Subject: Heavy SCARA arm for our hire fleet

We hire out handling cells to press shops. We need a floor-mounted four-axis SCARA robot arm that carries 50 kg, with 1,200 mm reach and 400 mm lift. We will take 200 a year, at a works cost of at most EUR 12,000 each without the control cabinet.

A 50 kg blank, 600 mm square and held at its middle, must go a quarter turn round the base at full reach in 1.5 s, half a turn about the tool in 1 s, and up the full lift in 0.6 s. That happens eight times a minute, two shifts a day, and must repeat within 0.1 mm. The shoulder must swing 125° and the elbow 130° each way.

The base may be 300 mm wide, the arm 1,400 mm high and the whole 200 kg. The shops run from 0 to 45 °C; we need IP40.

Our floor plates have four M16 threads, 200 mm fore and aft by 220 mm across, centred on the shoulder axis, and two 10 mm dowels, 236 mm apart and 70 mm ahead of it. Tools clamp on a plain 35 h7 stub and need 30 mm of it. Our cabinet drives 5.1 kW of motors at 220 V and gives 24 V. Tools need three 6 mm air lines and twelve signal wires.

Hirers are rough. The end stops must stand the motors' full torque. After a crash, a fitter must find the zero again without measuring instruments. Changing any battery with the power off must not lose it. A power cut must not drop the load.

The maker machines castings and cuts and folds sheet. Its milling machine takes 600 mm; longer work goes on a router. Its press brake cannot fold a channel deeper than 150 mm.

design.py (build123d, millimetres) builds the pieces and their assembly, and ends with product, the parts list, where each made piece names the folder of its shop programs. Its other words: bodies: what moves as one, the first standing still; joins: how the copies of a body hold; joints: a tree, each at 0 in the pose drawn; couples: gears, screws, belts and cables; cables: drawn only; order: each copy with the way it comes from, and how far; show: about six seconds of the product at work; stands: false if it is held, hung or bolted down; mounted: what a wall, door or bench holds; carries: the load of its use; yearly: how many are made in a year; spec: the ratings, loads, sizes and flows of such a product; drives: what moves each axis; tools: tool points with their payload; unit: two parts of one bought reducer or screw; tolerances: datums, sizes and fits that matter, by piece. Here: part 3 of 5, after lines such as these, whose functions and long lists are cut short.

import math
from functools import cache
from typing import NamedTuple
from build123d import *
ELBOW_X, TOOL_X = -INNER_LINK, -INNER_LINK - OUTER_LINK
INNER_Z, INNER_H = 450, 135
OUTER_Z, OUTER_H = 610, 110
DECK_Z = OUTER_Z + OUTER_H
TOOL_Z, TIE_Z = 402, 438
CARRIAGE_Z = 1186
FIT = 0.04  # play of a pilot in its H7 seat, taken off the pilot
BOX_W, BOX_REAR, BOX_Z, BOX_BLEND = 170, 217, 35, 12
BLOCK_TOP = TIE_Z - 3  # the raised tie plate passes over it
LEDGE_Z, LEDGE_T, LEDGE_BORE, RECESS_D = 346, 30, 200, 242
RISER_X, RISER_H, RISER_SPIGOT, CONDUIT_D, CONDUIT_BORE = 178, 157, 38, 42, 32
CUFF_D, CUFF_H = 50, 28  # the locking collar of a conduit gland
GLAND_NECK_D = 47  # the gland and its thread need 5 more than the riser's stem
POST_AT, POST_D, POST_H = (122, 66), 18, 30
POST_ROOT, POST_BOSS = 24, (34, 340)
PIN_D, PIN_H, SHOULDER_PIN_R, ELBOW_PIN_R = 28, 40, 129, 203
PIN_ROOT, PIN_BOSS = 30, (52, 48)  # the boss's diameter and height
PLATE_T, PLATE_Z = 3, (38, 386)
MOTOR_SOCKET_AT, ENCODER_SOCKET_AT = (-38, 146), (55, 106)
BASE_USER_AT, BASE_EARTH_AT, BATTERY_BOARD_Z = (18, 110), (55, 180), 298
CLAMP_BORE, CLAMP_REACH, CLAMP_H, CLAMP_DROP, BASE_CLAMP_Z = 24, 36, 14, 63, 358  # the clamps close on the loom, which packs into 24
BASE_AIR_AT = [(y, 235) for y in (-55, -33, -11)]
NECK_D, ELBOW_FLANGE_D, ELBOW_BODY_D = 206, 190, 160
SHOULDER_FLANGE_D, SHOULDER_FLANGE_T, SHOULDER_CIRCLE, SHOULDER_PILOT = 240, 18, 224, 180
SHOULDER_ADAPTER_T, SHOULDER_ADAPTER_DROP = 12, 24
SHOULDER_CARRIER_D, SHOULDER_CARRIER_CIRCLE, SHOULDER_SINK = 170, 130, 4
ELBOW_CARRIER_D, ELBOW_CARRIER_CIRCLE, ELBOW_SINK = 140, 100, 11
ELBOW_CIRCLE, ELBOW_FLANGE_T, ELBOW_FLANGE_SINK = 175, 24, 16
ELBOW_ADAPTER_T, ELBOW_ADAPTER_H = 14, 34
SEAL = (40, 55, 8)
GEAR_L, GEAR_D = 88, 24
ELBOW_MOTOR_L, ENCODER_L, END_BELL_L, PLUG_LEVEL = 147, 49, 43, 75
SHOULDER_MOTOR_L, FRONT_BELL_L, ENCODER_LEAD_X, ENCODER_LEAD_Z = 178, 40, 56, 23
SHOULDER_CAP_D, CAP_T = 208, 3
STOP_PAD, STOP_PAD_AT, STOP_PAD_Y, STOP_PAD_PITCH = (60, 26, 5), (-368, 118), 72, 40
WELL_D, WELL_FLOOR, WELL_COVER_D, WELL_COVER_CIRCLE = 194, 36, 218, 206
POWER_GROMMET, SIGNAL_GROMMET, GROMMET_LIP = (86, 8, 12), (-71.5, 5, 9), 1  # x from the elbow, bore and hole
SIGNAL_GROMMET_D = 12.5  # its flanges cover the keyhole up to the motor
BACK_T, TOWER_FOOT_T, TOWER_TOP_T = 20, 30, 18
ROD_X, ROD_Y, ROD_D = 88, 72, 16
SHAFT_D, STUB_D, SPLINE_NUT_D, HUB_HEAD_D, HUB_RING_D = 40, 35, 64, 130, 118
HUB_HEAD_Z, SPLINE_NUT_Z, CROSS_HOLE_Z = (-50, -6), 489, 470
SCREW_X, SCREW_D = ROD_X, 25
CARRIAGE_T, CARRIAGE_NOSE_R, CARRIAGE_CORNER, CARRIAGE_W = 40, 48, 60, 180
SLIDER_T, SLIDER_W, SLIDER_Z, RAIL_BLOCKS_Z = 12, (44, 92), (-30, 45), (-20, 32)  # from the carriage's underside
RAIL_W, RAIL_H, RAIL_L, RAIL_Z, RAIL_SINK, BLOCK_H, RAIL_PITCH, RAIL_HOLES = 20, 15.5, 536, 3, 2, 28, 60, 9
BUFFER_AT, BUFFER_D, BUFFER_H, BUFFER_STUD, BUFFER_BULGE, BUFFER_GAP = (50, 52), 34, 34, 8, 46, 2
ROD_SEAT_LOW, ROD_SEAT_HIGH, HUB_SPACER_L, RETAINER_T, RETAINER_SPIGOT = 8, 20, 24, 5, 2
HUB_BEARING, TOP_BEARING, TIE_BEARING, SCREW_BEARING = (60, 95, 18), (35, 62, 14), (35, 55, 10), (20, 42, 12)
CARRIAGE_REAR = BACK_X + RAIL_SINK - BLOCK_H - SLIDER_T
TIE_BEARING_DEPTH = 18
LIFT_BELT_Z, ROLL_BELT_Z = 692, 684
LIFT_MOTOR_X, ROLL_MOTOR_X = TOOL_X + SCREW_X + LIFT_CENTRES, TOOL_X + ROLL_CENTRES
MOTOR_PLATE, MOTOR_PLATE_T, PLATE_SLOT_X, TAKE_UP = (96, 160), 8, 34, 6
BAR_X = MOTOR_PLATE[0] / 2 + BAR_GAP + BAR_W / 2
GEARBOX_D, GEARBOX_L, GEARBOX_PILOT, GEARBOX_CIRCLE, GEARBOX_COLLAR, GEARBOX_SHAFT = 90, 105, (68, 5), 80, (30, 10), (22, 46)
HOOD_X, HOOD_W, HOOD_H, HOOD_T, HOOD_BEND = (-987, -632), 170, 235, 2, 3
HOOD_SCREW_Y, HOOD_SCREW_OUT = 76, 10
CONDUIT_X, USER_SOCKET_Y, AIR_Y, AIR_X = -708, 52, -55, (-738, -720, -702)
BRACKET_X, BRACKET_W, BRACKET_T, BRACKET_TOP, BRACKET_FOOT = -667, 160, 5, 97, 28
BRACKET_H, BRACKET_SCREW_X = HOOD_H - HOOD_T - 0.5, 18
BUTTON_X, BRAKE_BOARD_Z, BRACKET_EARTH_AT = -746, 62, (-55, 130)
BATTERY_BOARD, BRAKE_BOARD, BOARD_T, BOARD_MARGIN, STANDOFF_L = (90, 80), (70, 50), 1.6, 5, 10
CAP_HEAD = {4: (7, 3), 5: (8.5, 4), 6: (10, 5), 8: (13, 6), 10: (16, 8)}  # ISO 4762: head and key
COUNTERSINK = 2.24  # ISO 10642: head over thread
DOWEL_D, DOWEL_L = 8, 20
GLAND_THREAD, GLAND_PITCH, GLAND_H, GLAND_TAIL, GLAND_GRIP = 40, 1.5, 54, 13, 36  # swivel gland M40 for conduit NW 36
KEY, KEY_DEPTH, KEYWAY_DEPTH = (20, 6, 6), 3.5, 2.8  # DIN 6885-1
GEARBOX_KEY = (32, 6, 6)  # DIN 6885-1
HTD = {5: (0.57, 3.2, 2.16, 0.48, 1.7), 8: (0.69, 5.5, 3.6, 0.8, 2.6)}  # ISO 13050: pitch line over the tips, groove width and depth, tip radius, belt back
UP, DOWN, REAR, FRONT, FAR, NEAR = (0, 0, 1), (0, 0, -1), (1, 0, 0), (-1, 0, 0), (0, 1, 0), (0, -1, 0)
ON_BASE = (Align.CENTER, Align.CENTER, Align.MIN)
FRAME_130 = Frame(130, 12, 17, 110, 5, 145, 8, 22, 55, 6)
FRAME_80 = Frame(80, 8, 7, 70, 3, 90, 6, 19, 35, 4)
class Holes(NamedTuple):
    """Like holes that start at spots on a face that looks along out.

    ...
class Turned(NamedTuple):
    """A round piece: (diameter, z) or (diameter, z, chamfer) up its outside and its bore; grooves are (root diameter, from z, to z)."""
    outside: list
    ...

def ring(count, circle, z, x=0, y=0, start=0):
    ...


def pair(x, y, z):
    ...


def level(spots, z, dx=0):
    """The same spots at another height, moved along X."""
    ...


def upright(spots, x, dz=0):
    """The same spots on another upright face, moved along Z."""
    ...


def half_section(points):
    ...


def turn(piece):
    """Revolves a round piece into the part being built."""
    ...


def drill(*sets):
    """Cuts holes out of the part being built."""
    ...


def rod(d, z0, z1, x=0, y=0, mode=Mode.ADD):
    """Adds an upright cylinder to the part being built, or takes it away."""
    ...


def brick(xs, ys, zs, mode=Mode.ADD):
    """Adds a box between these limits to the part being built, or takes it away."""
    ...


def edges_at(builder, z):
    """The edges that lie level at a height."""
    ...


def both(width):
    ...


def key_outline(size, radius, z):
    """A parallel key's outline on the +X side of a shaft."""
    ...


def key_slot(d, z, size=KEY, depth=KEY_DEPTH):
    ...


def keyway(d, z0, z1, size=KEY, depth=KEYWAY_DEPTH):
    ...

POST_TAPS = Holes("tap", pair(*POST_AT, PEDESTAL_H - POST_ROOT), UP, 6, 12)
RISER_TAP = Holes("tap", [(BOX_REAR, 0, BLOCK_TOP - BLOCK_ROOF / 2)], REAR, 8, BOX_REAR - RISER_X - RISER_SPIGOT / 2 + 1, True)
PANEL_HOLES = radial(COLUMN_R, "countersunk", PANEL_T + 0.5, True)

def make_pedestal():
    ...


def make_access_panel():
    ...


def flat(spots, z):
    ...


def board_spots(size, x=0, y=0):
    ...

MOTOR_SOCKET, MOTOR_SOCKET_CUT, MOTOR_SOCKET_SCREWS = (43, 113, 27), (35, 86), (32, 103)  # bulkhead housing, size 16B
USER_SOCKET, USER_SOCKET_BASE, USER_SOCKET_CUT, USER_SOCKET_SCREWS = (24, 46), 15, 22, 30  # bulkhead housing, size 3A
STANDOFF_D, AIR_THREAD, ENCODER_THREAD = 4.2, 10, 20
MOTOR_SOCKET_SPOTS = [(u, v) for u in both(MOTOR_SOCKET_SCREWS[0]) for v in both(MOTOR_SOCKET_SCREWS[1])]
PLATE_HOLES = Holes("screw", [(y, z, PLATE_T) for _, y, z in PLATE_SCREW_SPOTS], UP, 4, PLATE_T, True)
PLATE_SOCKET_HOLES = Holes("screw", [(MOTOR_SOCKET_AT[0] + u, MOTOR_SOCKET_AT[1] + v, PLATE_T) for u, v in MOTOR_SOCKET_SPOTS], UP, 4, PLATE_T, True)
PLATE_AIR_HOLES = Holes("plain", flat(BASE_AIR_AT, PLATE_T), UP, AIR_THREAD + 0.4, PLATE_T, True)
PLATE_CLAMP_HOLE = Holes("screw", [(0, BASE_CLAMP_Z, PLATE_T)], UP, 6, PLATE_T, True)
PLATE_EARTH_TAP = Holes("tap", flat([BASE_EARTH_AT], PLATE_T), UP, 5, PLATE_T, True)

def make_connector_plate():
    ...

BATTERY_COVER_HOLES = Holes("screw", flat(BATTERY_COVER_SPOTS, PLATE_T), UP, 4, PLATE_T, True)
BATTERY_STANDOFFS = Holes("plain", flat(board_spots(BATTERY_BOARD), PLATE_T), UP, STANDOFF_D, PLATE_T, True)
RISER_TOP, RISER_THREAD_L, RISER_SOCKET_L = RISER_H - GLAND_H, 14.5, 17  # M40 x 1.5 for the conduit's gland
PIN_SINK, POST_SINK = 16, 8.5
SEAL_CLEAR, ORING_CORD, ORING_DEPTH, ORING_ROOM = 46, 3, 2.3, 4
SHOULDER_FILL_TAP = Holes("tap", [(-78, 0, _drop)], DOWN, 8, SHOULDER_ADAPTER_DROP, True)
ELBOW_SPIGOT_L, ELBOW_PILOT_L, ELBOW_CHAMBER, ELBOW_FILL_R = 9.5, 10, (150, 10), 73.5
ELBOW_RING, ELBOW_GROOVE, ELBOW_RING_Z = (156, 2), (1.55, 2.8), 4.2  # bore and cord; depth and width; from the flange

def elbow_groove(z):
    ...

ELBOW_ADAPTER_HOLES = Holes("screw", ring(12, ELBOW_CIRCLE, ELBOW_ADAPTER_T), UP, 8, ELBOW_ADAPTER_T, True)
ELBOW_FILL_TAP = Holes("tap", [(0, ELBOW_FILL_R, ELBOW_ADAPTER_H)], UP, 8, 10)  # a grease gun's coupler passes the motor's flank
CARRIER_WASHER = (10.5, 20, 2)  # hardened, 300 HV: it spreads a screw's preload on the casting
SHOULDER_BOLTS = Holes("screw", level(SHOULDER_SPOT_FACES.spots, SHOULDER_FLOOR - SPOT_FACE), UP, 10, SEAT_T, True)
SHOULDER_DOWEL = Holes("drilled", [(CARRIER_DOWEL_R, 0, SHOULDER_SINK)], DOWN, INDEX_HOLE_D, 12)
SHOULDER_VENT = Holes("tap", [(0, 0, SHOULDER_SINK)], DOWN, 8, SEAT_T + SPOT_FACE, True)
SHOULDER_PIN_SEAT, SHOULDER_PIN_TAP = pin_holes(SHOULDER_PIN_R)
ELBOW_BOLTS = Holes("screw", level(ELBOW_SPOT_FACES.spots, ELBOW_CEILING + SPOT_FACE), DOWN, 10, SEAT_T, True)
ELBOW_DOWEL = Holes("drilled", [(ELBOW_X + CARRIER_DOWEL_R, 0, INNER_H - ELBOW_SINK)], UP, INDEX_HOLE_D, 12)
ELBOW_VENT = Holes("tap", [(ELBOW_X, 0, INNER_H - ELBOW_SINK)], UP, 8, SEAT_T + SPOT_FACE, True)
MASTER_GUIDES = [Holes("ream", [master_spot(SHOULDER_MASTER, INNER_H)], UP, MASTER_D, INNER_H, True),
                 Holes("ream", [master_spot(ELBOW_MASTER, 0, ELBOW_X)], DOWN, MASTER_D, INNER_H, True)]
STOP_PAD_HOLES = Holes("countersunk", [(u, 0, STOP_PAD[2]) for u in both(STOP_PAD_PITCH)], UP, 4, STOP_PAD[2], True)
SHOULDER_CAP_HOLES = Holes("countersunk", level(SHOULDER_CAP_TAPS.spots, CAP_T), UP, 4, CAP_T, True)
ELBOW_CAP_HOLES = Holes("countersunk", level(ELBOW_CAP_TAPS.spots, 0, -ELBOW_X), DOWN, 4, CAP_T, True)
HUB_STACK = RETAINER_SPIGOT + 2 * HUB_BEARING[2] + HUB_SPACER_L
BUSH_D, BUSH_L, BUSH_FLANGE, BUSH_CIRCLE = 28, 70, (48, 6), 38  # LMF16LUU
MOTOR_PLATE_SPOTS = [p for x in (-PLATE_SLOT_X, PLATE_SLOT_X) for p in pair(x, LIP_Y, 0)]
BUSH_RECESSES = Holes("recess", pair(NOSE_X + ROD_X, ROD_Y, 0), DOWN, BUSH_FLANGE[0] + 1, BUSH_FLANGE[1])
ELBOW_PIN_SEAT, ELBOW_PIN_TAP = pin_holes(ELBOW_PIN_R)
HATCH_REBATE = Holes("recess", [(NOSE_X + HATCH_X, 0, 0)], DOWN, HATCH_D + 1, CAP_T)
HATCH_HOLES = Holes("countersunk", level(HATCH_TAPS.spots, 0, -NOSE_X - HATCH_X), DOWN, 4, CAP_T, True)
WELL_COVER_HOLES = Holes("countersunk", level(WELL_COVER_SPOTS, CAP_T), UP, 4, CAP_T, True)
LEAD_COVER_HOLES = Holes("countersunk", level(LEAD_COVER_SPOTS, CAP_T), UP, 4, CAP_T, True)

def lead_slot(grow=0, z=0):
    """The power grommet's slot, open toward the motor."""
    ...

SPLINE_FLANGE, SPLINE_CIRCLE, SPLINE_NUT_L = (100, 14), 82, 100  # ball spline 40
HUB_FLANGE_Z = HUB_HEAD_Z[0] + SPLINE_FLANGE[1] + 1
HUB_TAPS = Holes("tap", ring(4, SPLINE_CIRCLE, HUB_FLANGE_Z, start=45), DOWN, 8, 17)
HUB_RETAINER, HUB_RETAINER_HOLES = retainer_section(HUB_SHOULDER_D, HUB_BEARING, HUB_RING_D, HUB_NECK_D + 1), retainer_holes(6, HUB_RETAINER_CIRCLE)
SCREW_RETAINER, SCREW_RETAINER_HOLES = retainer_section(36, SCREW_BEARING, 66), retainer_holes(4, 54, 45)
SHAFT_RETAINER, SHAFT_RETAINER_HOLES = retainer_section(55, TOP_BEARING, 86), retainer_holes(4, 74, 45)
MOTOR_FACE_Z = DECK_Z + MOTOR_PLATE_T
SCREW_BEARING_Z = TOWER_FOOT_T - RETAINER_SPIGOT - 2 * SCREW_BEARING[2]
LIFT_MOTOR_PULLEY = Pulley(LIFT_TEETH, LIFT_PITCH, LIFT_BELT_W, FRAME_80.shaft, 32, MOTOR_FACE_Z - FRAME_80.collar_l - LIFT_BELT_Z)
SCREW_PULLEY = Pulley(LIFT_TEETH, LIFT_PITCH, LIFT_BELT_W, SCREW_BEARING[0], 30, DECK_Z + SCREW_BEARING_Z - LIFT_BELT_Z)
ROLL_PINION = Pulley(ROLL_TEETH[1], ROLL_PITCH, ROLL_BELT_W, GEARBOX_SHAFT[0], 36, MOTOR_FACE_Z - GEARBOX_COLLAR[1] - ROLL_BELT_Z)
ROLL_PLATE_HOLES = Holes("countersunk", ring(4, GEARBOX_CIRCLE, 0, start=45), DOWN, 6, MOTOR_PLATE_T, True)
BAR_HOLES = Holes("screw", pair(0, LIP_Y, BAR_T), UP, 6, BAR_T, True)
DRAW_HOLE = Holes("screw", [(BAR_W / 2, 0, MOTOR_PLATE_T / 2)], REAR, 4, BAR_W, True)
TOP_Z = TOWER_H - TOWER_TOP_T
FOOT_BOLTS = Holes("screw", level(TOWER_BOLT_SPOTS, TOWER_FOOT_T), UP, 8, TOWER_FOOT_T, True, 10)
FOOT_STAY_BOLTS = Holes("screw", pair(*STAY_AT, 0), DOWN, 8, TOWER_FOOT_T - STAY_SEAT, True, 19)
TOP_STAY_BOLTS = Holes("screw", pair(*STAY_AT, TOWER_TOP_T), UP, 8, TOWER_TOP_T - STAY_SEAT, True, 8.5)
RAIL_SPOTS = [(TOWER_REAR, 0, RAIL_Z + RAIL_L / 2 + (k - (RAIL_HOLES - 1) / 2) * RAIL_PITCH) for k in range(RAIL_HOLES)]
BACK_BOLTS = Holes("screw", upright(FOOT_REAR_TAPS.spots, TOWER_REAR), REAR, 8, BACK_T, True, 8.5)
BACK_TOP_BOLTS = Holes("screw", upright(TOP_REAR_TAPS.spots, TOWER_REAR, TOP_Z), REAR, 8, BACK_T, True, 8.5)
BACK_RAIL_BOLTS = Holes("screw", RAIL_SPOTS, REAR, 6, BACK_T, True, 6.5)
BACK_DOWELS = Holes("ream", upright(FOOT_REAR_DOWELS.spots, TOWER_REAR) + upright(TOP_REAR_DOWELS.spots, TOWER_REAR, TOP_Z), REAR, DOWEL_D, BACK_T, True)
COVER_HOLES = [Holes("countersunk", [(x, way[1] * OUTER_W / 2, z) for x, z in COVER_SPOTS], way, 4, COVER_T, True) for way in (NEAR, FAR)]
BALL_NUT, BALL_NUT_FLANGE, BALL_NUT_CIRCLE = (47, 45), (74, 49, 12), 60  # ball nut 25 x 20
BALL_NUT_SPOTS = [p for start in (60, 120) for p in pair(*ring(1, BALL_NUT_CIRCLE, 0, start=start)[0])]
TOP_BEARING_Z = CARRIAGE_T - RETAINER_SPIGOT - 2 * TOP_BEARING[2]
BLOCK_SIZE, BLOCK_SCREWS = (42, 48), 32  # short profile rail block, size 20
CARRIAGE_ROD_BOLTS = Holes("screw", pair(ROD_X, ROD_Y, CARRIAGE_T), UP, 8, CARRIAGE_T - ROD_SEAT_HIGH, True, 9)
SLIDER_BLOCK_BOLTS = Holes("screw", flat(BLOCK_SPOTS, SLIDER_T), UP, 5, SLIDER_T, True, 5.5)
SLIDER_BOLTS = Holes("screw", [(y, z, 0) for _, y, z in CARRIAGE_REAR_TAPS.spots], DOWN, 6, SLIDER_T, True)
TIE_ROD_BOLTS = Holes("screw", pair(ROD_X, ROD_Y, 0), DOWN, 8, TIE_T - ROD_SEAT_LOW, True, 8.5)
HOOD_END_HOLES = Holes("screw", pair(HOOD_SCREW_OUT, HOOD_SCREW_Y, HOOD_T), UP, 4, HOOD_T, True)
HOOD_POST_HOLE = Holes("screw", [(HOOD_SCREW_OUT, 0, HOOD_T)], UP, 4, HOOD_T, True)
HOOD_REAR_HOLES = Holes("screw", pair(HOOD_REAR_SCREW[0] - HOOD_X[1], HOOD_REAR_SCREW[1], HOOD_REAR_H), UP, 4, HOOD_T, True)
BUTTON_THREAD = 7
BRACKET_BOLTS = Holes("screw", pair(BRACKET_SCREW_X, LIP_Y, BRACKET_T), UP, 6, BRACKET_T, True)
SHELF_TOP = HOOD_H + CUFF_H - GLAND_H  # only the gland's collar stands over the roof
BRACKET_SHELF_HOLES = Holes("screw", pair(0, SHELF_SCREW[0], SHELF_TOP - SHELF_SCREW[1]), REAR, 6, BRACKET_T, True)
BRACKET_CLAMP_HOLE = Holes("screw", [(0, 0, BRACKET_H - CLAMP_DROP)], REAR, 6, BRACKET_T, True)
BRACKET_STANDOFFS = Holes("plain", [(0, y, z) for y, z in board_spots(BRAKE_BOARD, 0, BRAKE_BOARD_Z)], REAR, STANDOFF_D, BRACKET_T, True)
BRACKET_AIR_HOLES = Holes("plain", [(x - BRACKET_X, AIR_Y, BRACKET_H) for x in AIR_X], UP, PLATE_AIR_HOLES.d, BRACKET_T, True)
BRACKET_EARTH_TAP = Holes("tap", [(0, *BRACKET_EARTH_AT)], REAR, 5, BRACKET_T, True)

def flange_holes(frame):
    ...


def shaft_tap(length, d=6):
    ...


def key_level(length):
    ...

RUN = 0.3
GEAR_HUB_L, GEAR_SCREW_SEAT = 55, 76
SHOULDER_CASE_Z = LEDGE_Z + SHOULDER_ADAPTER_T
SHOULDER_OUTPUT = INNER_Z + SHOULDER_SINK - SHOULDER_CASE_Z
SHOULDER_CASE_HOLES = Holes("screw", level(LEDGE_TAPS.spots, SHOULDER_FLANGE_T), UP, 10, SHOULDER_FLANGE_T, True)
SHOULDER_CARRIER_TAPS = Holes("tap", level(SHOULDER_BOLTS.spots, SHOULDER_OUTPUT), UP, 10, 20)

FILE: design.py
# The elbow reducer's origin is the top of its flange.
ELBOW_CASE_Z = OUTER_Z + ELBOW_FLANGE_SINK
ELBOW_OUTPUT = INNER_Z + INNER_H - ELBOW_SINK - ELBOW_CASE_Z
ELBOW_CASE_TAPS = Holes("tap", level(ELBOW_ADAPTER_HOLES.spots, 0), UP, 8, 15)
ELBOW_CARRIER_TAPS = Holes("tap", level(ELBOW_BOLTS.spots, ELBOW_OUTPUT, -ELBOW_X), DOWN, 10, 20)
FACE_RING = (28, 2)


def face_ring_seat(z, out):
    return Holes("recess", [(0, 0, z)], out, FACE_RING[0] + 2 * FACE_RING[1] + 1, 0.75 * FACE_RING[1])


def make_shoulder_case():
    top, bore = INNER_Z - 2 - SHOULDER_CASE_Z, SHOULDER_CARRIER_D + RUN
    with BuildPart() as part:
        turn(Turned([(SHOULDER_PILOT - FIT, -10, 1), (SHOULDER_PILOT - FIT, 0), (SHOULDER_FLANGE_D, 0, 0.5), (SHOULDER_FLANGE_D, SHOULDER_FLANGE_T, 0.5),
                     (NECK_D, SHOULDER_FLANGE_T), (NECK_D, top, 1)], [(bore, -10), (bore, top)]))
        drill(SHOULDER_CASE_HOLES)
    return part.part


def make_shoulder_carrier():
    d = SHOULDER_CARRIER_D - FIT
    with BuildPart() as part:
        turn(Turned([(d, -8), (d, SHOULDER_OUTPUT, 1)], [(SEAL_CLEAR, -8), (SEAL_CLEAR, 30), (GEAR_D + 1, 30), (GEAR_D + 1, SHOULDER_OUTPUT)]))
        drill(SHOULDER_CARRIER_TAPS, face_ring_seat(SHOULDER_OUTPUT, UP), Holes("plain", level(SHOULDER_DOWEL.spots, SHOULDER_OUTPUT), UP, DOWEL_D, DOWEL_L / 2))
    return part.part


def make_elbow_case():
    low, bore = INNER_Z + INNER_H + 2 - ELBOW_CASE_Z, ELBOW_CARRIER_D + RUN
    with BuildPart() as part:
        turn(Turned([(ELBOW_BODY_D, low, 0.5), (ELBOW_BODY_D, -ELBOW_FLANGE_T), (ELBOW_FLANGE_D, -ELBOW_FLANGE_T, 0.5), (ELBOW_FLANGE_D, 0, 0.5),
                     (ELBOW_BODY_D - FIT, 0), (ELBOW_BODY_D - FIT, ELBOW_PILOT_L, 0.5)], [(bore, low), (bore, ELBOW_PILOT_L)], (elbow_groove(ELBOW_RING_Z),)))
        drill(ELBOW_CASE_TAPS)
    return part.part


def make_elbow_carrier():
    d = ELBOW_CARRIER_D - FIT
    with BuildPart() as part:
        turn(Turned([(d, ELBOW_OUTPUT, 1), (d, 24, 2)], [(GEAR_D + 1, ELBOW_OUTPUT), (GEAR_D + 1, -10), (SEAL_CLEAR, -10), (SEAL_CLEAR, 24)]))
        drill(ELBOW_CARRIER_TAPS, face_ring_seat(ELBOW_OUTPUT, DOWN),
              Holes("plain", level(ELBOW_DOWEL.spots, ELBOW_OUTPUT, -ELBOW_X), DOWN, DOWEL_D, DOWEL_L / 2))
    return part.part


GEARBOX_FACE_TAPS = Holes("tap", ROLL_PLATE_HOLES.spots, DOWN, 6, 12)
GEARBOX_MOTOR_TAPS = Holes("tap", ring(4, FRAME_80.circle, GEARBOX_L, start=45), UP, 6, 15)
GEARBOX_END_TAP = shaft_tap(GEARBOX_SHAFT[1], 8)
PLANET_Z, SUN_Z, GEARBOX_ADAPTER_Z, GEARBOX_KEY_Z = 35, 61, 75, -(GEARBOX_SHAFT[1] + GEARBOX_COLLAR[1]) / 2


def make_gearbox_housing():
    pilot, pilot_h = GEARBOX_PILOT
    with BuildPart() as part:
        rod(GEARBOX_D, 0, GEARBOX_ADAPTER_Z)
        rod(pilot - FIT, -pilot_h, 0)
        with BuildSketch(Plane.XY.offset(GEARBOX_ADAPTER_Z)):
            RectangleRounded(GEARBOX_D, GEARBOX_D, 8)
        extrude(amount=GEARBOX_L - GEARBOX_ADAPTER_Z)
        drill(GEARBOX_FACE_TAPS, GEARBOX_MOTOR_TAPS, Holes("seat", [(0, 0, GEARBOX_L)], UP, FRAME_80.pilot, FRAME_80.pilot_h + 1))
        for d, z0, z1 in ((GEARBOX_COLLAR[0] + 0.1, -pilot_h, PLANET_Z), (62 + RUN, PLANET_Z, SUN_Z), (34 + RUN, SUN_Z, GEARBOX_L)):
            rod(d, z0, z1, mode=Mode.SUBTRACT)
    return part.part


def make_gearbox_output():
    (d, length), (collar, collar_l) = GEARBOX_SHAFT, GEARBOX_COLLAR
    with BuildPart() as part:
        turn(Turned([(d, -length, 0.5), (d, -collar_l), (collar, -collar_l), (collar, PLANET_Z + 0.5), (62, PLANET_Z + 0.5), (62, SUN_Z - 0.5)],
                    [(0, -length), (0, SUN_Z - 0.5)]))
        drill(GEARBOX_END_TAP)
        key_slot(d, GEARBOX_KEY_Z, GEARBOX_KEY)
    return part.part


def make_gearbox_input():
    top, floor = GEARBOX_L - FRAME_80.collar_l, GEARBOX_L - FRAME_80.shaft_l - 1
    with BuildPart() as part:
        turn(Turned([(34, SUN_Z), (34, top)], [(0, SUN_Z), (0, floor), (FRAME_80.shaft, floor), (FRAME_80.shaft, top, 0.5)]))
        keyway(FRAME_80.shaft, floor, top)
    return part.part


# ================================================================ Bought: spline, screw, guides and belts
SHAFT_BORE, CIRCLIP = 20, (33, 42, 1.5)  # DIN 471 for 35
TIE_BEARING_TOP = TIE_Z + TIE_BEARING_DEPTH - TOOL_Z
SHAFT_JOURNAL = CARRIAGE_Z + TOP_BEARING_Z - TOOL_Z
SHAFT_NUT_Z = SHAFT_JOURNAL + 2 * TOP_BEARING[2]
SHAFT_L = SHAFT_NUT_Z + 11
CIRCLIP_TOP = TIE_BEARING_TOP - TIE_BEARING[2]
TRACK_START = CROSS_HOLE_Z + 5 - TOOL_Z


def ball_tracks(z, d):
    with BuildSketch(Plane.XY.offset(z)) as sketch:
        with PolarLocations(SHAFT_D / 2 + 1, 3):
            Circle(d / 2)
    return sketch.sketch


def make_spline_shaft():
    """The origin is the tool point; the stub is 35 h7, for a clamp hub. The ball tracks run out at the top, where the nut goes on."""
    with BuildPart() as part:
        turn(Turned([(STUB_D, 0, 1), (STUB_D, TIE_BEARING_TOP), (SHAFT_D, TIE_BEARING_TOP), (SHAFT_D, SHAFT_JOURNAL), (TOP_BEARING[0], SHAFT_JOURNAL),
                     (TOP_BEARING[0], SHAFT_L, 1)], [(SHAFT_BORE, 0, 1), (SHAFT_BORE, SHAFT_L, 1)],
                    ((CIRCLIP[0], CIRCLIP_TOP - CIRCLIP[2] - 0.1, CIRCLIP_TOP),)))
        extrude(ball_tracks(TRACK_START, 6), SHAFT_JOURNAL - TRACK_START, mode=Mode.SUBTRACT)
        drill(Holes("plain", [(0, -SHAFT_D / 2, CROSS_HOLE_Z - TOOL_Z)], NEAR, 7, SHAFT_D, True))
    return part.part


SPLINE_FLANGE_TOP = OUTER_Z + HUB_FLANGE_Z - SPLINE_NUT_Z
SPLINE_NUT_BOLTS = Holes("screw", level(HUB_TAPS.spots, SPLINE_FLANGE_TOP - SPLINE_FLANGE[1]), DOWN, 8, SPLINE_FLANGE[1], True, 8)


def make_spline_nut():
    with BuildPart() as part:
        turn(Turned([(SPLINE_NUT_D - FIT, 0, 1), (SPLINE_NUT_D - FIT, SPLINE_NUT_L, 1)], [(SHAFT_D + 0.1, 0), (SHAFT_D + 0.1, SPLINE_NUT_L)]))
        turn(Turned([(SPLINE_FLANGE[0], SPLINE_FLANGE_TOP - SPLINE_FLANGE[1]), (SPLINE_FLANGE[0], SPLINE_FLANGE_TOP)],
                    [(SHAFT_D + 10, SPLINE_FLANGE_TOP - SPLINE_FLANGE[1]), (SHAFT_D + 10, SPLINE_FLANGE_TOP)]))
        extrude(ball_tracks(5, 5.94), SPLINE_NUT_L - 10)
        drill(SPLINE_NUT_BOLTS)
    return part.part


SCREW_NUT_TOP = LIFT_BELT_Z + SCREW_PULLEY.bottom - DECK_Z
SCREW_END, SCREW_KEY_Z = SCREW_NUT_TOP - 11, -14


def make_ball_screw():
    # The origin is at deck level. The ball track is left out
    d, shoulder, top = SCREW_BEARING[0], TOWER_FOOT_T - RETAINER_SPIGOT, TOP_Z + SCREW_BEARING[2] - 1
    with BuildPart() as part:
        turn(Turned([(17, SCREW_END, 1), (17, SCREW_NUT_TOP + 1), (d, SCREW_NUT_TOP + 1, 0.5), (d, shoulder), (SCREW_D, shoulder), (SCREW_D, TOP_Z),
                     (d, TOP_Z), (d, top, 0.5)], [(0, SCREW_END), (0, top)]))
        key_slot(d, SCREW_KEY_Z)
    return part.part


BALL_NUT_BOLTS = Holes("screw", level(BALL_NUT_SPOTS, -BALL_NUT_FLANGE[2]), DOWN, 6, BALL_NUT_FLANGE[2], True, 6.5)


def make_ball_nut():
    with BuildPart() as part:
        with BuildSketch():
            Circle(BALL_NUT_FLANGE[0] / 2)
            Rectangle(BALL_NUT_FLANGE[1], BALL_NUT_FLANGE[0], mode=Mode.INTERSECT)
        extrude(amount=-BALL_NUT_FLANGE[2])
        rod(BALL_NUT[0] - FIT, 0, BALL_NUT[1])
        chamfer(part.faces().sort_by(Axis.Z)[-1].edges(), 1)
        rod(SCREW_D + 0.1, -BALL_NUT_FLANGE[2], BALL_NUT[1], mode=Mode.SUBTRACT)
        drill(BALL_NUT_BOLTS)
    return part.part


# Rail and block: the rail's base is x = 0, and they stand toward -X.
RAIL_TAPS = Holes("tap", upright(RAIL_SPOTS, 0, -RAIL_Z), REAR, 6, 10)
BLOCK_TAPS = Holes("tap", pair(-BLOCK_H, BLOCK_SCREWS / 2, 0), FRONT, 5, 7)


def rail_section(play=0):
    with BuildSketch() as sketch:
        Rectangle(RAIL_H + play, RAIL_W + 2 * play, align=(Align.MAX, Align.CENTER))
        with Locations((-11, -RAIL_W / 2), (-11, RAIL_W / 2)):
            Circle(3 - play, mode=Mode.SUBTRACT)
    return sketch.sketch


def make_rail():
    with BuildPart() as part:
        extrude(rail_section(), RAIL_L)
        drill(RAIL_TAPS)
    return part.part


@cache
def make_rail_block():
    with BuildPart() as part:
        brick((-BLOCK_H, -6), both(BLOCK_SIZE[0]), both(BLOCK_SIZE[1]))
        extrude(rail_section(0.05), BLOCK_SIZE[1], both=True, mode=Mode.SUBTRACT)
        drill(BLOCK_TAPS)
    return part.part


BUSH_BOLTS = Holes("screw", ring(4, BUSH_CIRCLE, 0, start=45), DOWN, 4, BUSH_FLANGE[1], True, 4)


def make_rod_bushing():
    with BuildPart() as part:
        turn(Turned([(BUSH_FLANGE[0], 0), BUSH_FLANGE, (BUSH_D - 0.02, BUSH_FLANGE[1]), (BUSH_D - 0.02, BUSH_L, 0.5)],
                    [(ROD_D + 0.06, 0, 0.5), (ROD_D + 0.06, BUSH_L, 0.5)]))
        drill(BUSH_BOLTS)
    return part.part


def belt_loop(first, second, centres, out):
    """The outline that lies so far outside the tips of two pulleys."""
    a, b = first.tip_d / 2 + out, second.tip_d / 2 + out
    lean = (a - b) / centres
    u, v = lean, math.sqrt(1 - lean * lean)
    with BuildSketch() as sketch:
        with BuildLine():
            ThreePointArc((a * u, a * v), (-a, 0), (a * u, -a * v))
            Line((a * u, -a * v), (centres + b * u, -b * v))
            ThreePointArc((centres + b * u, -b * v), (centres + b, 0), (centres + b * u, b * v))
            Line((centres + b * u, b * v), (a * u, a * v))
        make_face()
    return sketch.sketch


def belt(first, second, centres):
    # The belt's back, lying on the tips. Its teeth are left out
    with BuildPart() as part:
        extrude(belt_loop(first, second, centres, HTD[first.pitch][-1]), first.belt_w, dir=UP)
        extrude(belt_loop(first, second, centres, 0), first.belt_w, dir=UP, mode=Mode.SUBTRACT)
    return part.part


# ================================================================ Bought: bearings, seals and small parts
@cache
def tube(bore, outside, height):
    with BuildPart() as part:
        rod(outside, 0, height)
        rod(bore, 0, height, mode=Mode.SUBTRACT)
    return part.part


def raceway(d, width, deep_groove):
    """The line between a bearing's rings. In a deep-groove bearing the balls tie the two together both ways."""
    return [(d, width / 2 - 2), (d - 2, width / 2 - 1), (d - 2, width / 2 + 1), (d, width / 2 + 2)] if deep_groove else []

@cache
def inner_ring(size, deep_groove=False):
    d, outside, width = size
    race = d + 0.32 * (outside - d)
    with BuildPart() as part:
        turn(Turned([(race, 0), *raceway(race, width, deep_groove), (race, width)], [(d, 0, 0.3), (d, width, 0.3)]))
    return part.part


@cache
def outer_ring(size, deep_groove=False):
    """With its balls, cage and two seals, which stand back from both faces."""
    d, outside, width = size
    race, lip = d + 0.32 * (outside - d) + 0.1, d + 0.7 * (outside - d)
    with BuildPart() as part:
        turn(Turned([(outside, 0, 0.3), (outside, width, 0.3)],
                    [(lip, 0), (lip, 1), (race, 1), *raceway(race, width, deep_groove), (race, width - 1), (lip, width - 1), (lip, width)]))
    return part.part


def make_lip_seal():
    d, outside, width = SEAL
    with BuildPart() as part:
        turn(Turned([(outside, 0, 0.5), (outside, width, 0.5)], [(d + 4, 0), (d, width / 2 - 1), (d, width / 2 + 1), (d + 4, width)]))
    return part.part


@cache
def o_ring(bore, cord):
    with BuildPart() as part:
        Torus((bore + cord) / 2, cord / 2)
    return part.part


def lock_nut(d, outside, height):
    """With a locking insert and four hook slots."""
    with BuildPart() as part:
        turn(Turned([(outside, 0, 1), (outside, height, 1)], [(d, 0), (d, height)]))
        with PolarLocations(outside / 2, 4):
            Box(4, outside / 9, height, align=ON_BASE, mode=Mode.SUBTRACT)
    return part.part


def bore_plug(bore):
    """Its head lies on z = 0. Its ribs, 0.1 over the bore, are drawn as one land"""
    ribs, head, depth = bore + 0.1, 1.3 * bore, 0.6 * bore
    with BuildPart() as part:
        turn(Turned([(ribs, -depth, 1), (ribs, 0), (head, 0), (head, 0.1 * bore, 0.5)], [(bore - 3, -depth), (bore - 3, 0), (0, 0), (0, 0.1 * bore)]))
    return part.part


def make_circlip():
    with BuildPart() as part:
        add(tube(*CIRCLIP))
        brick((0, CIRCLIP[1]), both(5), (0, CIRCLIP[2]), Mode.SUBTRACT)
    return part.part


@cache
def key(size):
    """It lies on x = 0, its middle at z = 0."""
    with BuildPart() as part:
        extrude(key_outline(size, 0, 0), size[2])
    return part.part


@cache
def make_dowel():
    with BuildPart() as part:
        turn(Turned([(DOWEL_D, 0, 0.8), (DOWEL_D, DOWEL_L, 0.8)], [(0, 0), (0, DOWEL_L)]))
    return part.part


@cache
def make_buffer():
    with BuildPart() as part:
        rod(BUFFER_D, 0, BUFFER_H)
        rod(6, -BUFFER_STUD, 0)
    return part.part


def hexagon(across_flats, z):
    with BuildSketch(Plane.XY.offset(z)) as sketch:
        RegularPolygon(across_flats / 2, 6, major_radius=False)
    return sketch.sketch


@cache
def screw(standard, d, length):
    """The face that bears on the work is z = 0, and the shank points down."""
    tip = [(0, -length), (d / 2 - 0.1 * d, -length), (d / 2, 0.1 * d - length)]
    if standard == "ISO4762":
        r, drive = CAP_HEAD[d][0] / 2, CAP_HEAD[d][1]
        head, top = [(d / 2, 0), (r, 0), (r, 0.9 * d), (r - 0.1 * d, d)], d
    elif standard == "ISO7380":
        r, drive, top = 0.95 * d, 0.625 * d, 0.55 * d
        head = [(d / 2, 0), (r, 0), (r, 0.15 * top), (0.9 * r, 0.4 * top), (0.45 * r, top)]
    elif standard == "ISO10642":
        r, drive = COUNTERSINK * d / 2, 0.625 * d
        head, top = [(d / 2, d / 2 - r), (r, 0)], 0
    elif standard == "ISO4026":
        head, top, drive = [(d / 2, 0)], 0, d / 2
    else:
        head, top, drive = [(d / 2, 0)], 0, 0
    with BuildPart() as part:
        revolve(half_section([*tip, *head, (0, top)]), Axis.Z)
        if drive:
            extrude(hexagon(drive, top), -0.45 * d, mode=Mode.SUBTRACT)
        else:
            extrude(hexagon(1.75 * d, 0), 0.7 * d)
    return part.part


@cache
def panel_nut(d, across_flats, height):
    with BuildPart() as part:
        extrude(hexagon(across_flats, 0), height)
        rod(d, 0, height, mode=Mode.SUBTRACT)
    return part.part


@cache
def stop_nut(d, across_flats, height, collar):
    """ISO 10511, with its nylon insert on top."""
    with BuildPart() as part:
        extrude(hexagon(across_flats, 0), height)
        rod(across_flats - 0.5, height, height + collar)
        rod(d, 0, height + collar, mode=Mode.SUBTRACT)
    return part.part


# ================================================================ Bought: connectors and fittings. The panel's face is z = 0
SOCKET_FLANGE_T, INSERT_L, AIR_TAIL, MODULE_PITCH = 4, 16, 14, 14.7
MOTOR_SOCKET_BOLTS = Holes("screw", flat(MOTOR_SOCKET_SPOTS, SOCKET_FLANGE_T), UP, 4, SOCKET_FLANGE_T, True)
USER_SOCKET_BOLTS = Holes("screw", [(u, 0, USER_SOCKET_BASE) for u in both(USER_SOCKET_SCREWS)], UP, 3, USER_SOCKET_BASE, True)


def make_motor_socket():
    width, length, height = MOTOR_SOCKET
    with BuildPart() as part:
        with BuildSketch():
            RectangleRounded(width, length, 2)
        extrude(amount=SOCKET_FLANGE_T)
        with BuildSketch():
            RectangleRounded(width, length - 20, 5)
        extrude(amount=height)
        with BuildSketch():
            RectangleRounded(MOTOR_SOCKET_CUT[0] - 1, MOTOR_SOCKET_CUT[1] - 1, 2)
        extrude(amount=-INSERT_L)
        with BuildSketch(Plane.XY.offset(height)):
            RectangleRounded(*MOTOR_SOCKET_CUT, 2)
        extrude(amount=-8, mode=Mode.SUBTRACT)
        with BuildSketch(Plane.XY.offset(height - 8)):
            with Locations(*[(0, k * MODULE_PITCH) for k in (-1.5, -0.5, 0.5)]):
                with GridLocations(7.5, 0, 4, 1):
                    Circle(2)
            with Locations((0, 1.5 * MODULE_PITCH)):
                with GridLocations(4.5, 6, 6, 2):
                    Circle(0.8)
        extrude(amount=-8, mode=Mode.SUBTRACT)
        drill(MOTOR_SOCKET_BOLTS)
    return part.part


def make_encoder_socket():
    with BuildPart() as part:
        extrude(hexagon(24, 0), 5)
        rod(ENCODER_THREAD, -INSERT_L, 32)
        rod(16, 22, 32, mode=Mode.SUBTRACT)
        brick((7, 9), both(2), (22, 31))
    return part.part


@cache
def make_user_socket():
    size, height = USER_SOCKET
    with BuildPart() as part:
        with BuildSketch():
            RectangleRounded(USER_SOCKET_SCREWS + 10, size + 4, 3)
        extrude(amount=USER_SOCKET_BASE)
        with BuildSketch():
            RectangleRounded(size, size, 2)
        extrude(amount=height)
        rod(USER_SOCKET_CUT - 1, -INSERT_L, 0)
        brick(both(size - 5), both(size - 5), (height - 10, height), Mode.SUBTRACT)
        drill(USER_SOCKET_BOLTS)
    return part.part


@cache
def make_air_fitting():
    with BuildPart() as part:
        extrude(hexagon(14, 0), 11)
        rod(12, 11, 15)
        rod(AIR_THREAD, -AIR_TAIL, 0)
        rod(4, -AIR_TAIL, 15, mode=Mode.SUBTRACT)
        rod(6, 3, 15, mode=Mode.SUBTRACT)
    return part.part


GLAND_FLANGE_H, GLAND_FLOOR = 5, GLAND_H - GLAND_GRIP


def gland_journal(play=0):
    """The swivel's journal, with the rib that keeps the socket on."""
    return [(38 + play, GLAND_FLANGE_H + play / 2), (38 + play, 11 - play / 2), (41 + play, 11 - play / 2), (41 + play, GLAND_FLOOR - 3 + play / 2)]


def make_conduit_gland():
    with BuildPart() as part:
        turn(Turned([(GLAND_THREAD, -GLAND_TAIL, 1), (GLAND_THREAD, 0), (GLAND_NECK_D, 0), (GLAND_NECK_D, GLAND_FLANGE_H), *gland_journal()],
                    [(CONDUIT_BORE, -GLAND_TAIL, 1), (CONDUIT_BORE, GLAND_FLOOR - 3)]))
        for side in (-1, 1):
            brick(both(GLAND_NECK_D), sorted((side * 22, side * GLAND_NECK_D)), (0, GLAND_FLANGE_H), Mode.SUBTRACT)
    return part.part


def make_conduit_socket():
    # The gland's turning half, 36 deep for the conduit. The collar's ring, which locks in the conduit's wall, is left out
    journal, bore, collar = gland_journal(RUN), CONDUIT_D + 0.2, GLAND_H - CUFF_H
    with BuildPart() as part:
        turn(Turned([(GLAND_NECK_D, journal[0][1]), (GLAND_NECK_D, collar), (CUFF_D, collar + 4), (CUFF_D, GLAND_H)],
                    [*journal, (CONDUIT_BORE, journal[-1][1]), (CONDUIT_BORE, GLAND_FLOOR), (bore, GLAND_FLOOR), (bore, GLAND_H, 0.5)]))
        fillet(edges_at(part, GLAND_H).sort_by(SortBy.RADIUS)[-1], 3)
    return part.part


def make_brake_button():
    # Its cap lies 5 down in a collar that a flat finger can't enter
    with BuildPart() as part:
        rod(14, 0, 9)
        rod(10, 2, 9, mode=Mode.SUBTRACT)
        rod(7, 2, 4)
        rod(BUTTON_THREAD, -18, 0)
    return part.part


def make_power_grommet():
    """It fills the lead cover's slot, and is slit to go round the lead."""
    with BuildPart() as part:
        extrude(lead_slot(), CAP_T)
        for z in (-GROMMET_LIP, CAP_T):
            extrude(lead_slot(GROMMET_LIP, z), GROMMET_LIP)
        rod(POWER_GROMMET[1], -GROMMET_LIP, CAP_T + GROMMET_LIP, POWER_GROMMET[0], mode=Mode.SUBTRACT)
    return part.part


def make_signal_grommet():
    _, bore, hole = SIGNAL_GROMMET
    lip, low, high = SIGNAL_GROMMET_D, -GROMMET_LIP, CAP_T + GROMMET_LIP
    with BuildPart() as part:
        turn(Turned([(lip, low), (lip, 0), (hole, 0), (hole, CAP_T), (lip, CAP_T), (lip, high)], [(bore, low), (bore, high)]))
    return part.part


CLAMP_TAP = Holes("tap", [(CLAMP_REACH, 0, 0)], REAR, 6, 10)


@cache
def make_harness_clamp():
    # Its boss stands toward +X. Hinge and closing screw are left out
    with BuildPart() as part:
        rod(CLAMP_BORE + 6, *both(CLAMP_H))
        with BuildSketch(Plane.YZ):
            Circle(6)
        extrude(amount=CLAMP_REACH)
        rod(CLAMP_BORE, *both(CLAMP_H), mode=Mode.SUBTRACT)
        drill(CLAMP_TAP)
    return part.part


# ================================================================ Where everything stands
FLIP, ABOUT = Rot(180, 0, 0), Rot(0, 0, 180)
AT_PLATE = Location(Plane((BOX_REAR, 0, 0), x_dir=FAR, z_dir=REAR))
AT_MOTOR_SOCKET = AT_PLATE * Pos(*MOTOR_SOCKET_AT, PLATE_T)
AT_BASE_USER = AT_PLATE * Pos(*BASE_USER_AT, PLATE_T) * Rot(0, 0, 90)
AT_BATTERY_COVER = AT_PLATE * Pos(0, BATTERY_BOARD_Z, PLATE_T)
AT_BATTERY_BOARD = Location(Plane((BOX_REAR + 2 * PLATE_T - STANDOFF_L, 0, BATTERY_BOARD_Z), x_dir=NEAR, z_dir=FRONT))
AT_POSTS = [Pos(p) for p in POST_TAPS.spots]
AT_LEDGE, AT_SHOULDER_CASE = Pos(0, 0, LEDGE_Z), Pos(0, 0, SHOULDER_CASE_Z)
AT_SHOULDER_MOTOR = Pos(0, 0, LEDGE_Z - SHOULDER_ADAPTER_DROP) * FLIP
AT_SHOULDER_ENCODER = AT_SHOULDER_MOTOR * Pos(0, 0, SHOULDER_MOTOR_L) * ABOUT
AT_SHOULDER_PLUG = Pos(0, 0, LEDGE_Z - SHOULDER_ADAPTER_DROP - PLUG_LEVEL)
AT_INNER, AT_OUTER = Pos(0, 0, INNER_Z), Pos(ELBOW_X, 0, OUTER_Z)
AT_SHOULDER_CAP, AT_ELBOW_CAP = Pos(0, 0, INNER_Z + INNER_H), Pos(ELBOW_X, 0, INNER_Z)
AT_PINS = [AT_INNER * SHOULDER_PIN_TAP.places()[0], AT_OUTER * ELBOW_PIN_TAP.places()[0]]
AT_STOP_PADS = [AT_INNER * Location(Plane((STOP_PAD_AT[0], way[1] * STOP_PAD_Y, STOP_PAD_AT[1]), x_dir=REAR, z_dir=way)) for way in (NEAR, FAR)]
AT_GUIDE_PLUGS = [AT_INNER * place for holes in MASTER_GUIDES for place in (holes.places()[0], holes.places(-holes.depth)[0] * FLIP)]
AT_HATCH = AT_OUTER * Pos(HATCH_REBATE.spots[0])
AT_ELBOW_CASE, AT_ELBOW_ADAPTER = Pos(ELBOW_X, 0, ELBOW_CASE_Z), AT_OUTER * Pos(0, 0, WELL_FLOOR)
AT_ELBOW_MOTOR = AT_ELBOW_ADAPTER * Pos(0, 0, ELBOW_ADAPTER_H)
AT_ELBOW_ENCODER, AT_ELBOW_PLUG = AT_ELBOW_MOTOR * Pos(0, 0, ELBOW_MOTOR_L), AT_ELBOW_MOTOR * Pos(0, 0, PLUG_LEVEL)
AT_GEARS = [at * Pos(0, 0, -FRAME_130.collar_l) for at in (AT_SHOULDER_MOTOR, AT_ELBOW_MOTOR)]
SEALING_WASHER = (6.2, 10, 1)
AT_SEALING_WASHERS = [at * Pos(0, 0, -GEAR_SCREW_SEAT) * FLIP for at in AT_GEARS]
AT_WELL_COVER = Pos(ELBOW_X, 0, DECK_Z - CAP_T)
AT_HUB, AT_TOWER = Pos(TOOL_X, 0, OUTER_Z), Pos(TOOL_X, 0, DECK_Z)
AT_HUB_BEARINGS = [AT_HUB * Pos(0, 0, z) for z in (RETAINER_SPIGOT, HUB_STACK - HUB_BEARING[2])]
AT_SPACERS = AT_HUB * Pos(0, 0, RETAINER_SPIGOT + HUB_BEARING[2])
AT_BUSHINGS = [AT_OUTER * Pos(p) for p in BUSH_RECESSES.spots]
AT_SCREW, AT_TOP = AT_TOWER * Pos(SCREW_X, 0, 0), AT_TOWER * Pos(0, 0, TOP_Z)
AT_SCREW_BEARINGS = [AT_SCREW * Pos(0, 0, SCREW_BEARING_Z + k * SCREW_BEARING[2]) for k in range(2)]
AT_SCREW_RETAINER = AT_SCREW * Pos(0, 0, TOWER_FOOT_T)
AT_CARRIAGE, AT_TIE, AT_SHAFT = Pos(TOOL_X, 0, CARRIAGE_Z), Pos(TOOL_X, 0, TIE_Z), Pos(TOOL_X, 0, TOOL_Z)
AT_TOP_BEARINGS = [AT_CARRIAGE * Pos(0, 0, TOP_BEARING_Z + k * TOP_BEARING[2]) for k in range(2)]
AT_SHAFT_RETAINER, AT_BALL_NUT = AT_CARRIAGE * Pos(0, 0, CARRIAGE_T), AT_CARRIAGE * Pos(SCREW_X, 0, 0)
AT_SLIDER = AT_CARRIAGE * Location(Plane((CARRIAGE_REAR + SLIDER_T, 0, 0), x_dir=NEAR, z_dir=FRONT))
AT_SPLINE_NUT = Pos(TOOL_X, 0, SPLINE_NUT_Z)
AT_LIFT_PLATE, AT_ROLL_PLATE = Pos(LIFT_MOTOR_X, 0, DECK_Z), Pos(ROLL_MOTOR_X, 0, DECK_Z)
AT_BARS = [at * Pos(BAR_X, 0, 0) for at in (AT_LIFT_PLATE, AT_ROLL_PLATE)]
AT_LIFT_MOTOR, AT_GEARBOX = Pos(LIFT_MOTOR_X, 0, MOTOR_FACE_Z), Pos(ROLL_MOTOR_X, 0, MOTOR_FACE_Z)
AT_ROLL_MOTOR = AT_GEARBOX * Pos(0, 0, GEARBOX_L)
AT_LIFT_PULLEY, AT_PINION = Pos(LIFT_MOTOR_X, 0, LIFT_BELT_Z), Pos(ROLL_MOTOR_X, 0, ROLL_BELT_Z)
END_WASHER, PINION_WASHER, PLATE_WASHER = (6.6, 30, 3), (9, 32, 4), (6.4, 12, 1.6)
AT_END_WASHER, AT_PINION_WASHER = AT_LIFT_PULLEY * Pos(0, 0, LIFT_MOTOR_PULLEY.bottom) * FLIP, AT_PINION * Pos(0, 0, ROLL_PINION.bottom) * FLIP
AT_PLATE_WASHERS = [at * Pos(p) for at in (AT_LIFT_PLATE, AT_ROLL_PLATE) for p in level(MOTOR_PLATE_SPOTS, MOTOR_PLATE_T)]
AT_HOOD_FRONT, AT_HOOD_REAR = Pos(HOOD_X[0], 0, DECK_Z) * ABOUT, Pos(HOOD_X[1], 0, DECK_Z)
AT_HOOD_POSTS = [AT_HOOD_REAR * Pos(p) for p in pair(0, HOOD_SCREW_Y, HOOD_T)]
AT_BRACKET, BRACKET_TOP_Z = Pos(BRACKET_X, 0, DECK_Z), DECK_Z + BRACKET_H
AT_SHELF = AT_BRACKET * Pos(-BRACKET_T, 0, SHELF_TOP)
AT_GLANDS = [Pos(CONDUIT_X, 0, DECK_Z + SHELF_TOP), Pos(RISER_X, 0, BLOCK_TOP + RISER_TOP)]
AT_ARM_USER = Pos(CONDUIT_X, USER_SOCKET_Y, BRACKET_TOP_Z)
AT_BRAKE_BOARD = Location(Plane((BRACKET_X - STANDOFF_L, 0, DECK_Z + BRAKE_BOARD_Z), x_dir=NEAR, z_dir=FRONT))


def on(at, holes, raised=0):
    return [at * place for place in holes.places(raised)]


def keyed(at, d, z):
    return at * Pos(d / 2 - KEY_DEPTH, 0, z)


AT_KEYS = [
    *[keyed(at, FRAME_130.shaft, key_level(FRAME_130.shaft_l)) for at in (AT_SHOULDER_MOTOR, AT_ELBOW_MOTOR)],
    *[keyed(at, FRAME_80.shaft, key_level(FRAME_80.shaft_l)) for at in (AT_LIFT_MOTOR, AT_ROLL_MOTOR)],
    keyed(AT_SCREW, SCREW_BEARING[0], SCREW_KEY_Z)]
AT_DOWELS = [at * Pos(0, 0, -DOWEL_L / 2)
             for at in on(AT_INNER, SHOULDER_DOWEL) + on(AT_INNER, ELBOW_DOWEL) + on(AT_TOWER, BACK_DOWELS, -BACK_T)]
AT_CARRIER_WASHERS = on(AT_INNER, SHOULDER_BOLTS) + on(AT_INNER, ELBOW_BOLTS)
AT_STANDOFFS = [at * FLIP for at in on(AT_BATTERY_COVER, BATTERY_STANDOFFS) + on(AT_BRACKET, BRACKET_STANDOFFS)]
AT_AIR = on(AT_PLATE, PLATE_AIR_HOLES) + [AT_BRACKET * Pos(p) * Rot(0, 0, 30) for p in BRACKET_AIR_HOLES.spots]
AT_AIR_NUTS = [at * Pos(0, 0, -(PLATE_T if k < len(BASE_AIR_AT) else BRACKET_T)) * FLIP for k, at in enumerate(AT_AIR)]
EARTH_LUG = (5.3, 10, 1)
AT_LUGS = [at * FLIP for at in on(AT_PLATE, PLATE_EARTH_TAP, -PLATE_T) + on(AT_BRACKET, BRACKET_EARTH_TAP, -BRACKET_T)]
BASE_CLAMP_X, ARM_CLAMP_Z = BOX_REAR - CLAMP_REACH, BRACKET_TOP_Z - CLAMP_DROP
CAP, SUNK, BUTTON, GRUB, HEX = "ISO4762", "ISO10642", "ISO7380", "ISO4026", "ISO4017"
SCREWS = {
    "Panel screw": (SUNK, 4, 10, [at for holes in PANEL_HOLES for at in holes.places()]),
    "Connector plate screw": (BUTTON, 4, 10, on(AT_PLATE, PLATE_HOLES)),
    "Battery cover screw": (BUTTON, 4, 10, on(AT_BATTERY_COVER, BATTERY_COVER_HOLES)),
    "Motor socket screw": (BUTTON, 4, 14, on(AT_MOTOR_SOCKET, MOTOR_SOCKET_BOLTS)),
    "User socket screw": (BUTTON, 3, 20, on(AT_BASE_USER, USER_SOCKET_BOLTS) + on(AT_ARM_USER, USER_SOCKET_BOLTS)),
    "Board screw": (BUTTON, 3, 8, [at * Pos(x, y, BOARD_T) for at, size in ((AT_BATTERY_BOARD, BATTERY_BOARD), (AT_BRAKE_BOARD, BRAKE_BOARD)) for x, y in board_spots(size)]),
    "Earth screw": (BUTTON, 5, 14, on(AT_PLATE, PLATE_EARTH_TAP) + on(AT_BRACKET, BRACKET_EARTH_TAP)),
    "Clamp screw, thread lock": (BUTTON, 6, 12, on(AT_PLATE, PLATE_CLAMP_HOLE) + on(AT_BRACKET, BRACKET_CLAMP_HOLE)),
    "Shelf screw, thread lock": (BUTTON, 6, 12, on(AT_BRACKET, BRACKET_SHELF_HOLES)),
    "Riser set screw, thread lock": (GRUB, 8, 16, [Location(Plane((RISER_X + (RISER_SPIGOT - FIT) / 2 + 16, 0, RISER_TAP.spots[0][2]), z_dir=REAR))]),
    "Post screw": (CAP, 6, 55, [at * Pos(0, 0, POST_ROOT + POST_H - POST_SINK) for at in AT_POSTS]),
    "Pin screw": (CAP, 10, 70, [at * Pos(0, 0, PIN_ROOT + PIN_H - PIN_SINK) for at in AT_PINS]),
    "Stop pad screw, thread lock": (SUNK, 4, 12, [place for at in AT_STOP_PADS for place in on(at, STOP_PAD_HOLES)]),
    "Shoulder motor screw": (CAP, 8, 25, on(AT_SHOULDER_MOTOR, flange_holes(FRAME_130))),
    "Elbow motor screw": (CAP, 8, 25, on(AT_ELBOW_MOTOR, flange_holes(FRAME_130))),
    "Gear screw, thread lock": (CAP, 6, 40, [at * Pos(0, 0, SEALING_WASHER[2]) for at in AT_SEALING_WASHERS]),
    "Grease plug, thread sealant": (GRUB, 8, 8, on(AT_LEDGE, SHOULDER_FILL_TAP) + [at * FLIP for holes in (SHOULDER_VENT, ELBOW_VENT) for at in on(AT_INNER, holes, -holes.depth)]
                    + on(AT_ELBOW_ADAPTER, ELBOW_FILL_TAP)),
    "Shoulder case screw": (CAP, 10, 45, on(AT_SHOULDER_CASE, SHOULDER_CASE_HOLES)),
    "Shoulder carrier screw": (CAP, 10, 40, on(AT_INNER, SHOULDER_BOLTS, CARRIER_WASHER[2])),
    "Elbow carrier screw": (CAP, 10, 40, on(AT_INNER, ELBOW_BOLTS, CARRIER_WASHER[2])),
    "Shoulder cap screw": (SUNK, 4, 10, on(AT_SHOULDER_CAP, SHOULDER_CAP_HOLES)),
    "Elbow cap screw": (SUNK, 4, 10, on(AT_ELBOW_CAP, ELBOW_CAP_HOLES)),
    "Elbow case screw": (CAP, 8, 45, on(AT_ELBOW_ADAPTER, ELBOW_ADAPTER_HOLES)),
    "Well cover screw": (SUNK, 4, 10, on(AT_WELL_COVER, WELL_COVER_HOLES) + on(AT_WELL_COVER, LEAD_COVER_HOLES)),
    "Hatch screw": (SUNK, 4, 10, on(AT_HATCH, HATCH_HOLES)),
    "Hub retainer screw": (SUNK, 4, 12, on(AT_HUB * FLIP, HUB_RETAINER_HOLES)),
    "Screw retainer screw": (SUNK, 4, 12, on(AT_SCREW_RETAINER, SCREW_RETAINER_HOLES)),
    "Shaft retainer screw": (SUNK, 4, 12, on(AT_SHAFT_RETAINER, SHAFT_RETAINER_HOLES)),
    "Bushing screw, thread lock": (CAP, 4, 10, [place for at in AT_BUSHINGS for place in on(at, BUSH_BOLTS)]),
    "Spline nut screw, thread lock": (CAP, 8, 20, on(AT_SPLINE_NUT, SPLINE_NUT_BOLTS)),
    "Tower bolt": (CAP, 8, 35, on(AT_TOWER, FOOT_BOLTS)),
    "Tower back screw": (CAP, 8, 25, on(AT_TOWER, BACK_BOLTS)),
    "Tower top screw": (CAP, 8, 25, on(AT_TOWER, BACK_TOP_BOLTS)),
    "Stay screw": (CAP, 8, 25, on(AT_TOWER, FOOT_STAY_BOLTS) + on(AT_TOP, TOP_STAY_BOLTS)),
    "Rail screw": (CAP, 6, 20, on(AT_TOWER, BACK_RAIL_BOLTS)),
    "Block screw": (CAP, 5, 12, on(AT_SLIDER, SLIDER_BLOCK_BOLTS)),
    "Slider screw": (CAP, 6, 25, on(AT_SLIDER, SLIDER_BOLTS)),
    "Ball nut screw": (CAP, 6, 20, on(AT_BALL_NUT, BALL_NUT_BOLTS)),
    "Upper rod screw": (CAP, 8, 25, on(AT_CARRIAGE, CARRIAGE_ROD_BOLTS)),
    "Lower rod screw": (CAP, 8, 25, on(AT_TIE, TIE_ROD_BOLTS)),
    "Lift motor screw": (CAP, 6, 16, on(AT_LIFT_MOTOR, flange_holes(FRAME_80))),
    "Roll motor screw": (CAP, 6, 16, on(AT_ROLL_MOTOR, flange_holes(FRAME_80))),
    "Gearbox screw": (SUNK, 6, 16, on(AT_ROLL_PLATE, ROLL_PLATE_HOLES)),
    "Pulley screw, thread lock": (CAP, 6, 25, [AT_END_WASHER * Pos(0, 0, END_WASHER[2])]),
    "Pinion screw, thread lock": (CAP, 8, 20, [AT_PINION_WASHER * Pos(0, 0, PINION_WASHER[2])]),
    "Motor plate screw": (CAP, 6, 20, [at * Pos(0, 0, PLATE_WASHER[2]) for at in AT_PLATE_WASHERS]),
    "Tension bar screw": (CAP, 6, 25, [place for at in AT_BARS for place in on(at, BAR_HOLES)]),
    "Draw screw": (HEX, 4, 30, [place for at in AT_BARS for place in on(at, DRAW_HOLE)]),
    "Bracket screw, thread lock": (CAP, 6, 16, on(AT_BRACKET, BRACKET_BOLTS)),
    "Hood screw": (BUTTON, 4, 10, on(AT_HOOD_FRONT, HOOD_END_HOLES) + on(AT_HOOD_REAR, HOOD_REAR_HOLES)),
    "Hood post screw": (BUTTON, 4, 14, [place for at in AT_HOOD_POSTS for place in on(at, HOOD_POST_HOLE)]),
    "Tower cover screw": (SUNK, 4, 10, [at for holes in COVER_HOLES for at in on(AT_TOWER, holes)]),
}


def screws(name):
    *size, places = SCREWS[name]
    return [at * screw(*size) for at in places]


def each(places, shape):
    return [at * shape for at in places]


if __name__ == "__main__":
    assembly = Compound(children=[
        Location() * make_pedestal(),  # Pedestal-1
        Location() * make_access_panel(),  # Access panel-1
        AT_PLATE * make_connector_plate(),  # Connector plate-1
        AT_MOTOR_SOCKET * make_motor_socket(),  # Motor socket-1
        AT_PLATE * Pos(*ENCODER_SOCKET_AT, PLATE_T) * make_encoder_socket(),  # Encoder socket-1
        *each([AT_BASE_USER, AT_ARM_USER], make_user_socket()),  # User socket

        *each([at * FLIP for at in on(AT_PLATE, PLATE_SOCKET_HOLES, -PLATE_T)], stop_nut(4, 7, 3.2, 1.8)),  # Socket nut
        AT_PLATE * Pos(*ENCODER_SOCKET_AT, 0) * FLIP * panel_nut(ENCODER_THREAD, 24, 4),  # Encoder socket nut-1
        *each(AT_AIR, make_air_fitting()),  # Air fitting
        *each(AT_AIR_NUTS, panel_nut(AIR_THREAD, 14, 3)),  # Air fitting nut
        *each([Pos(BASE_CLAMP_X, 0, BASE_CLAMP_Z), Pos(BRACKET_X - BRACKET_T - CLAMP_REACH, 0, ARM_CLAMP_Z)], make_harness_clamp()),  # Harness clamp
        *each(AT_STANDOFFS, tube(3, STANDOFF_D, STANDOFF_L)),  # Standoff
        *each(AT_LUGS, tube(*EARTH_LUG)),  # Earth lug
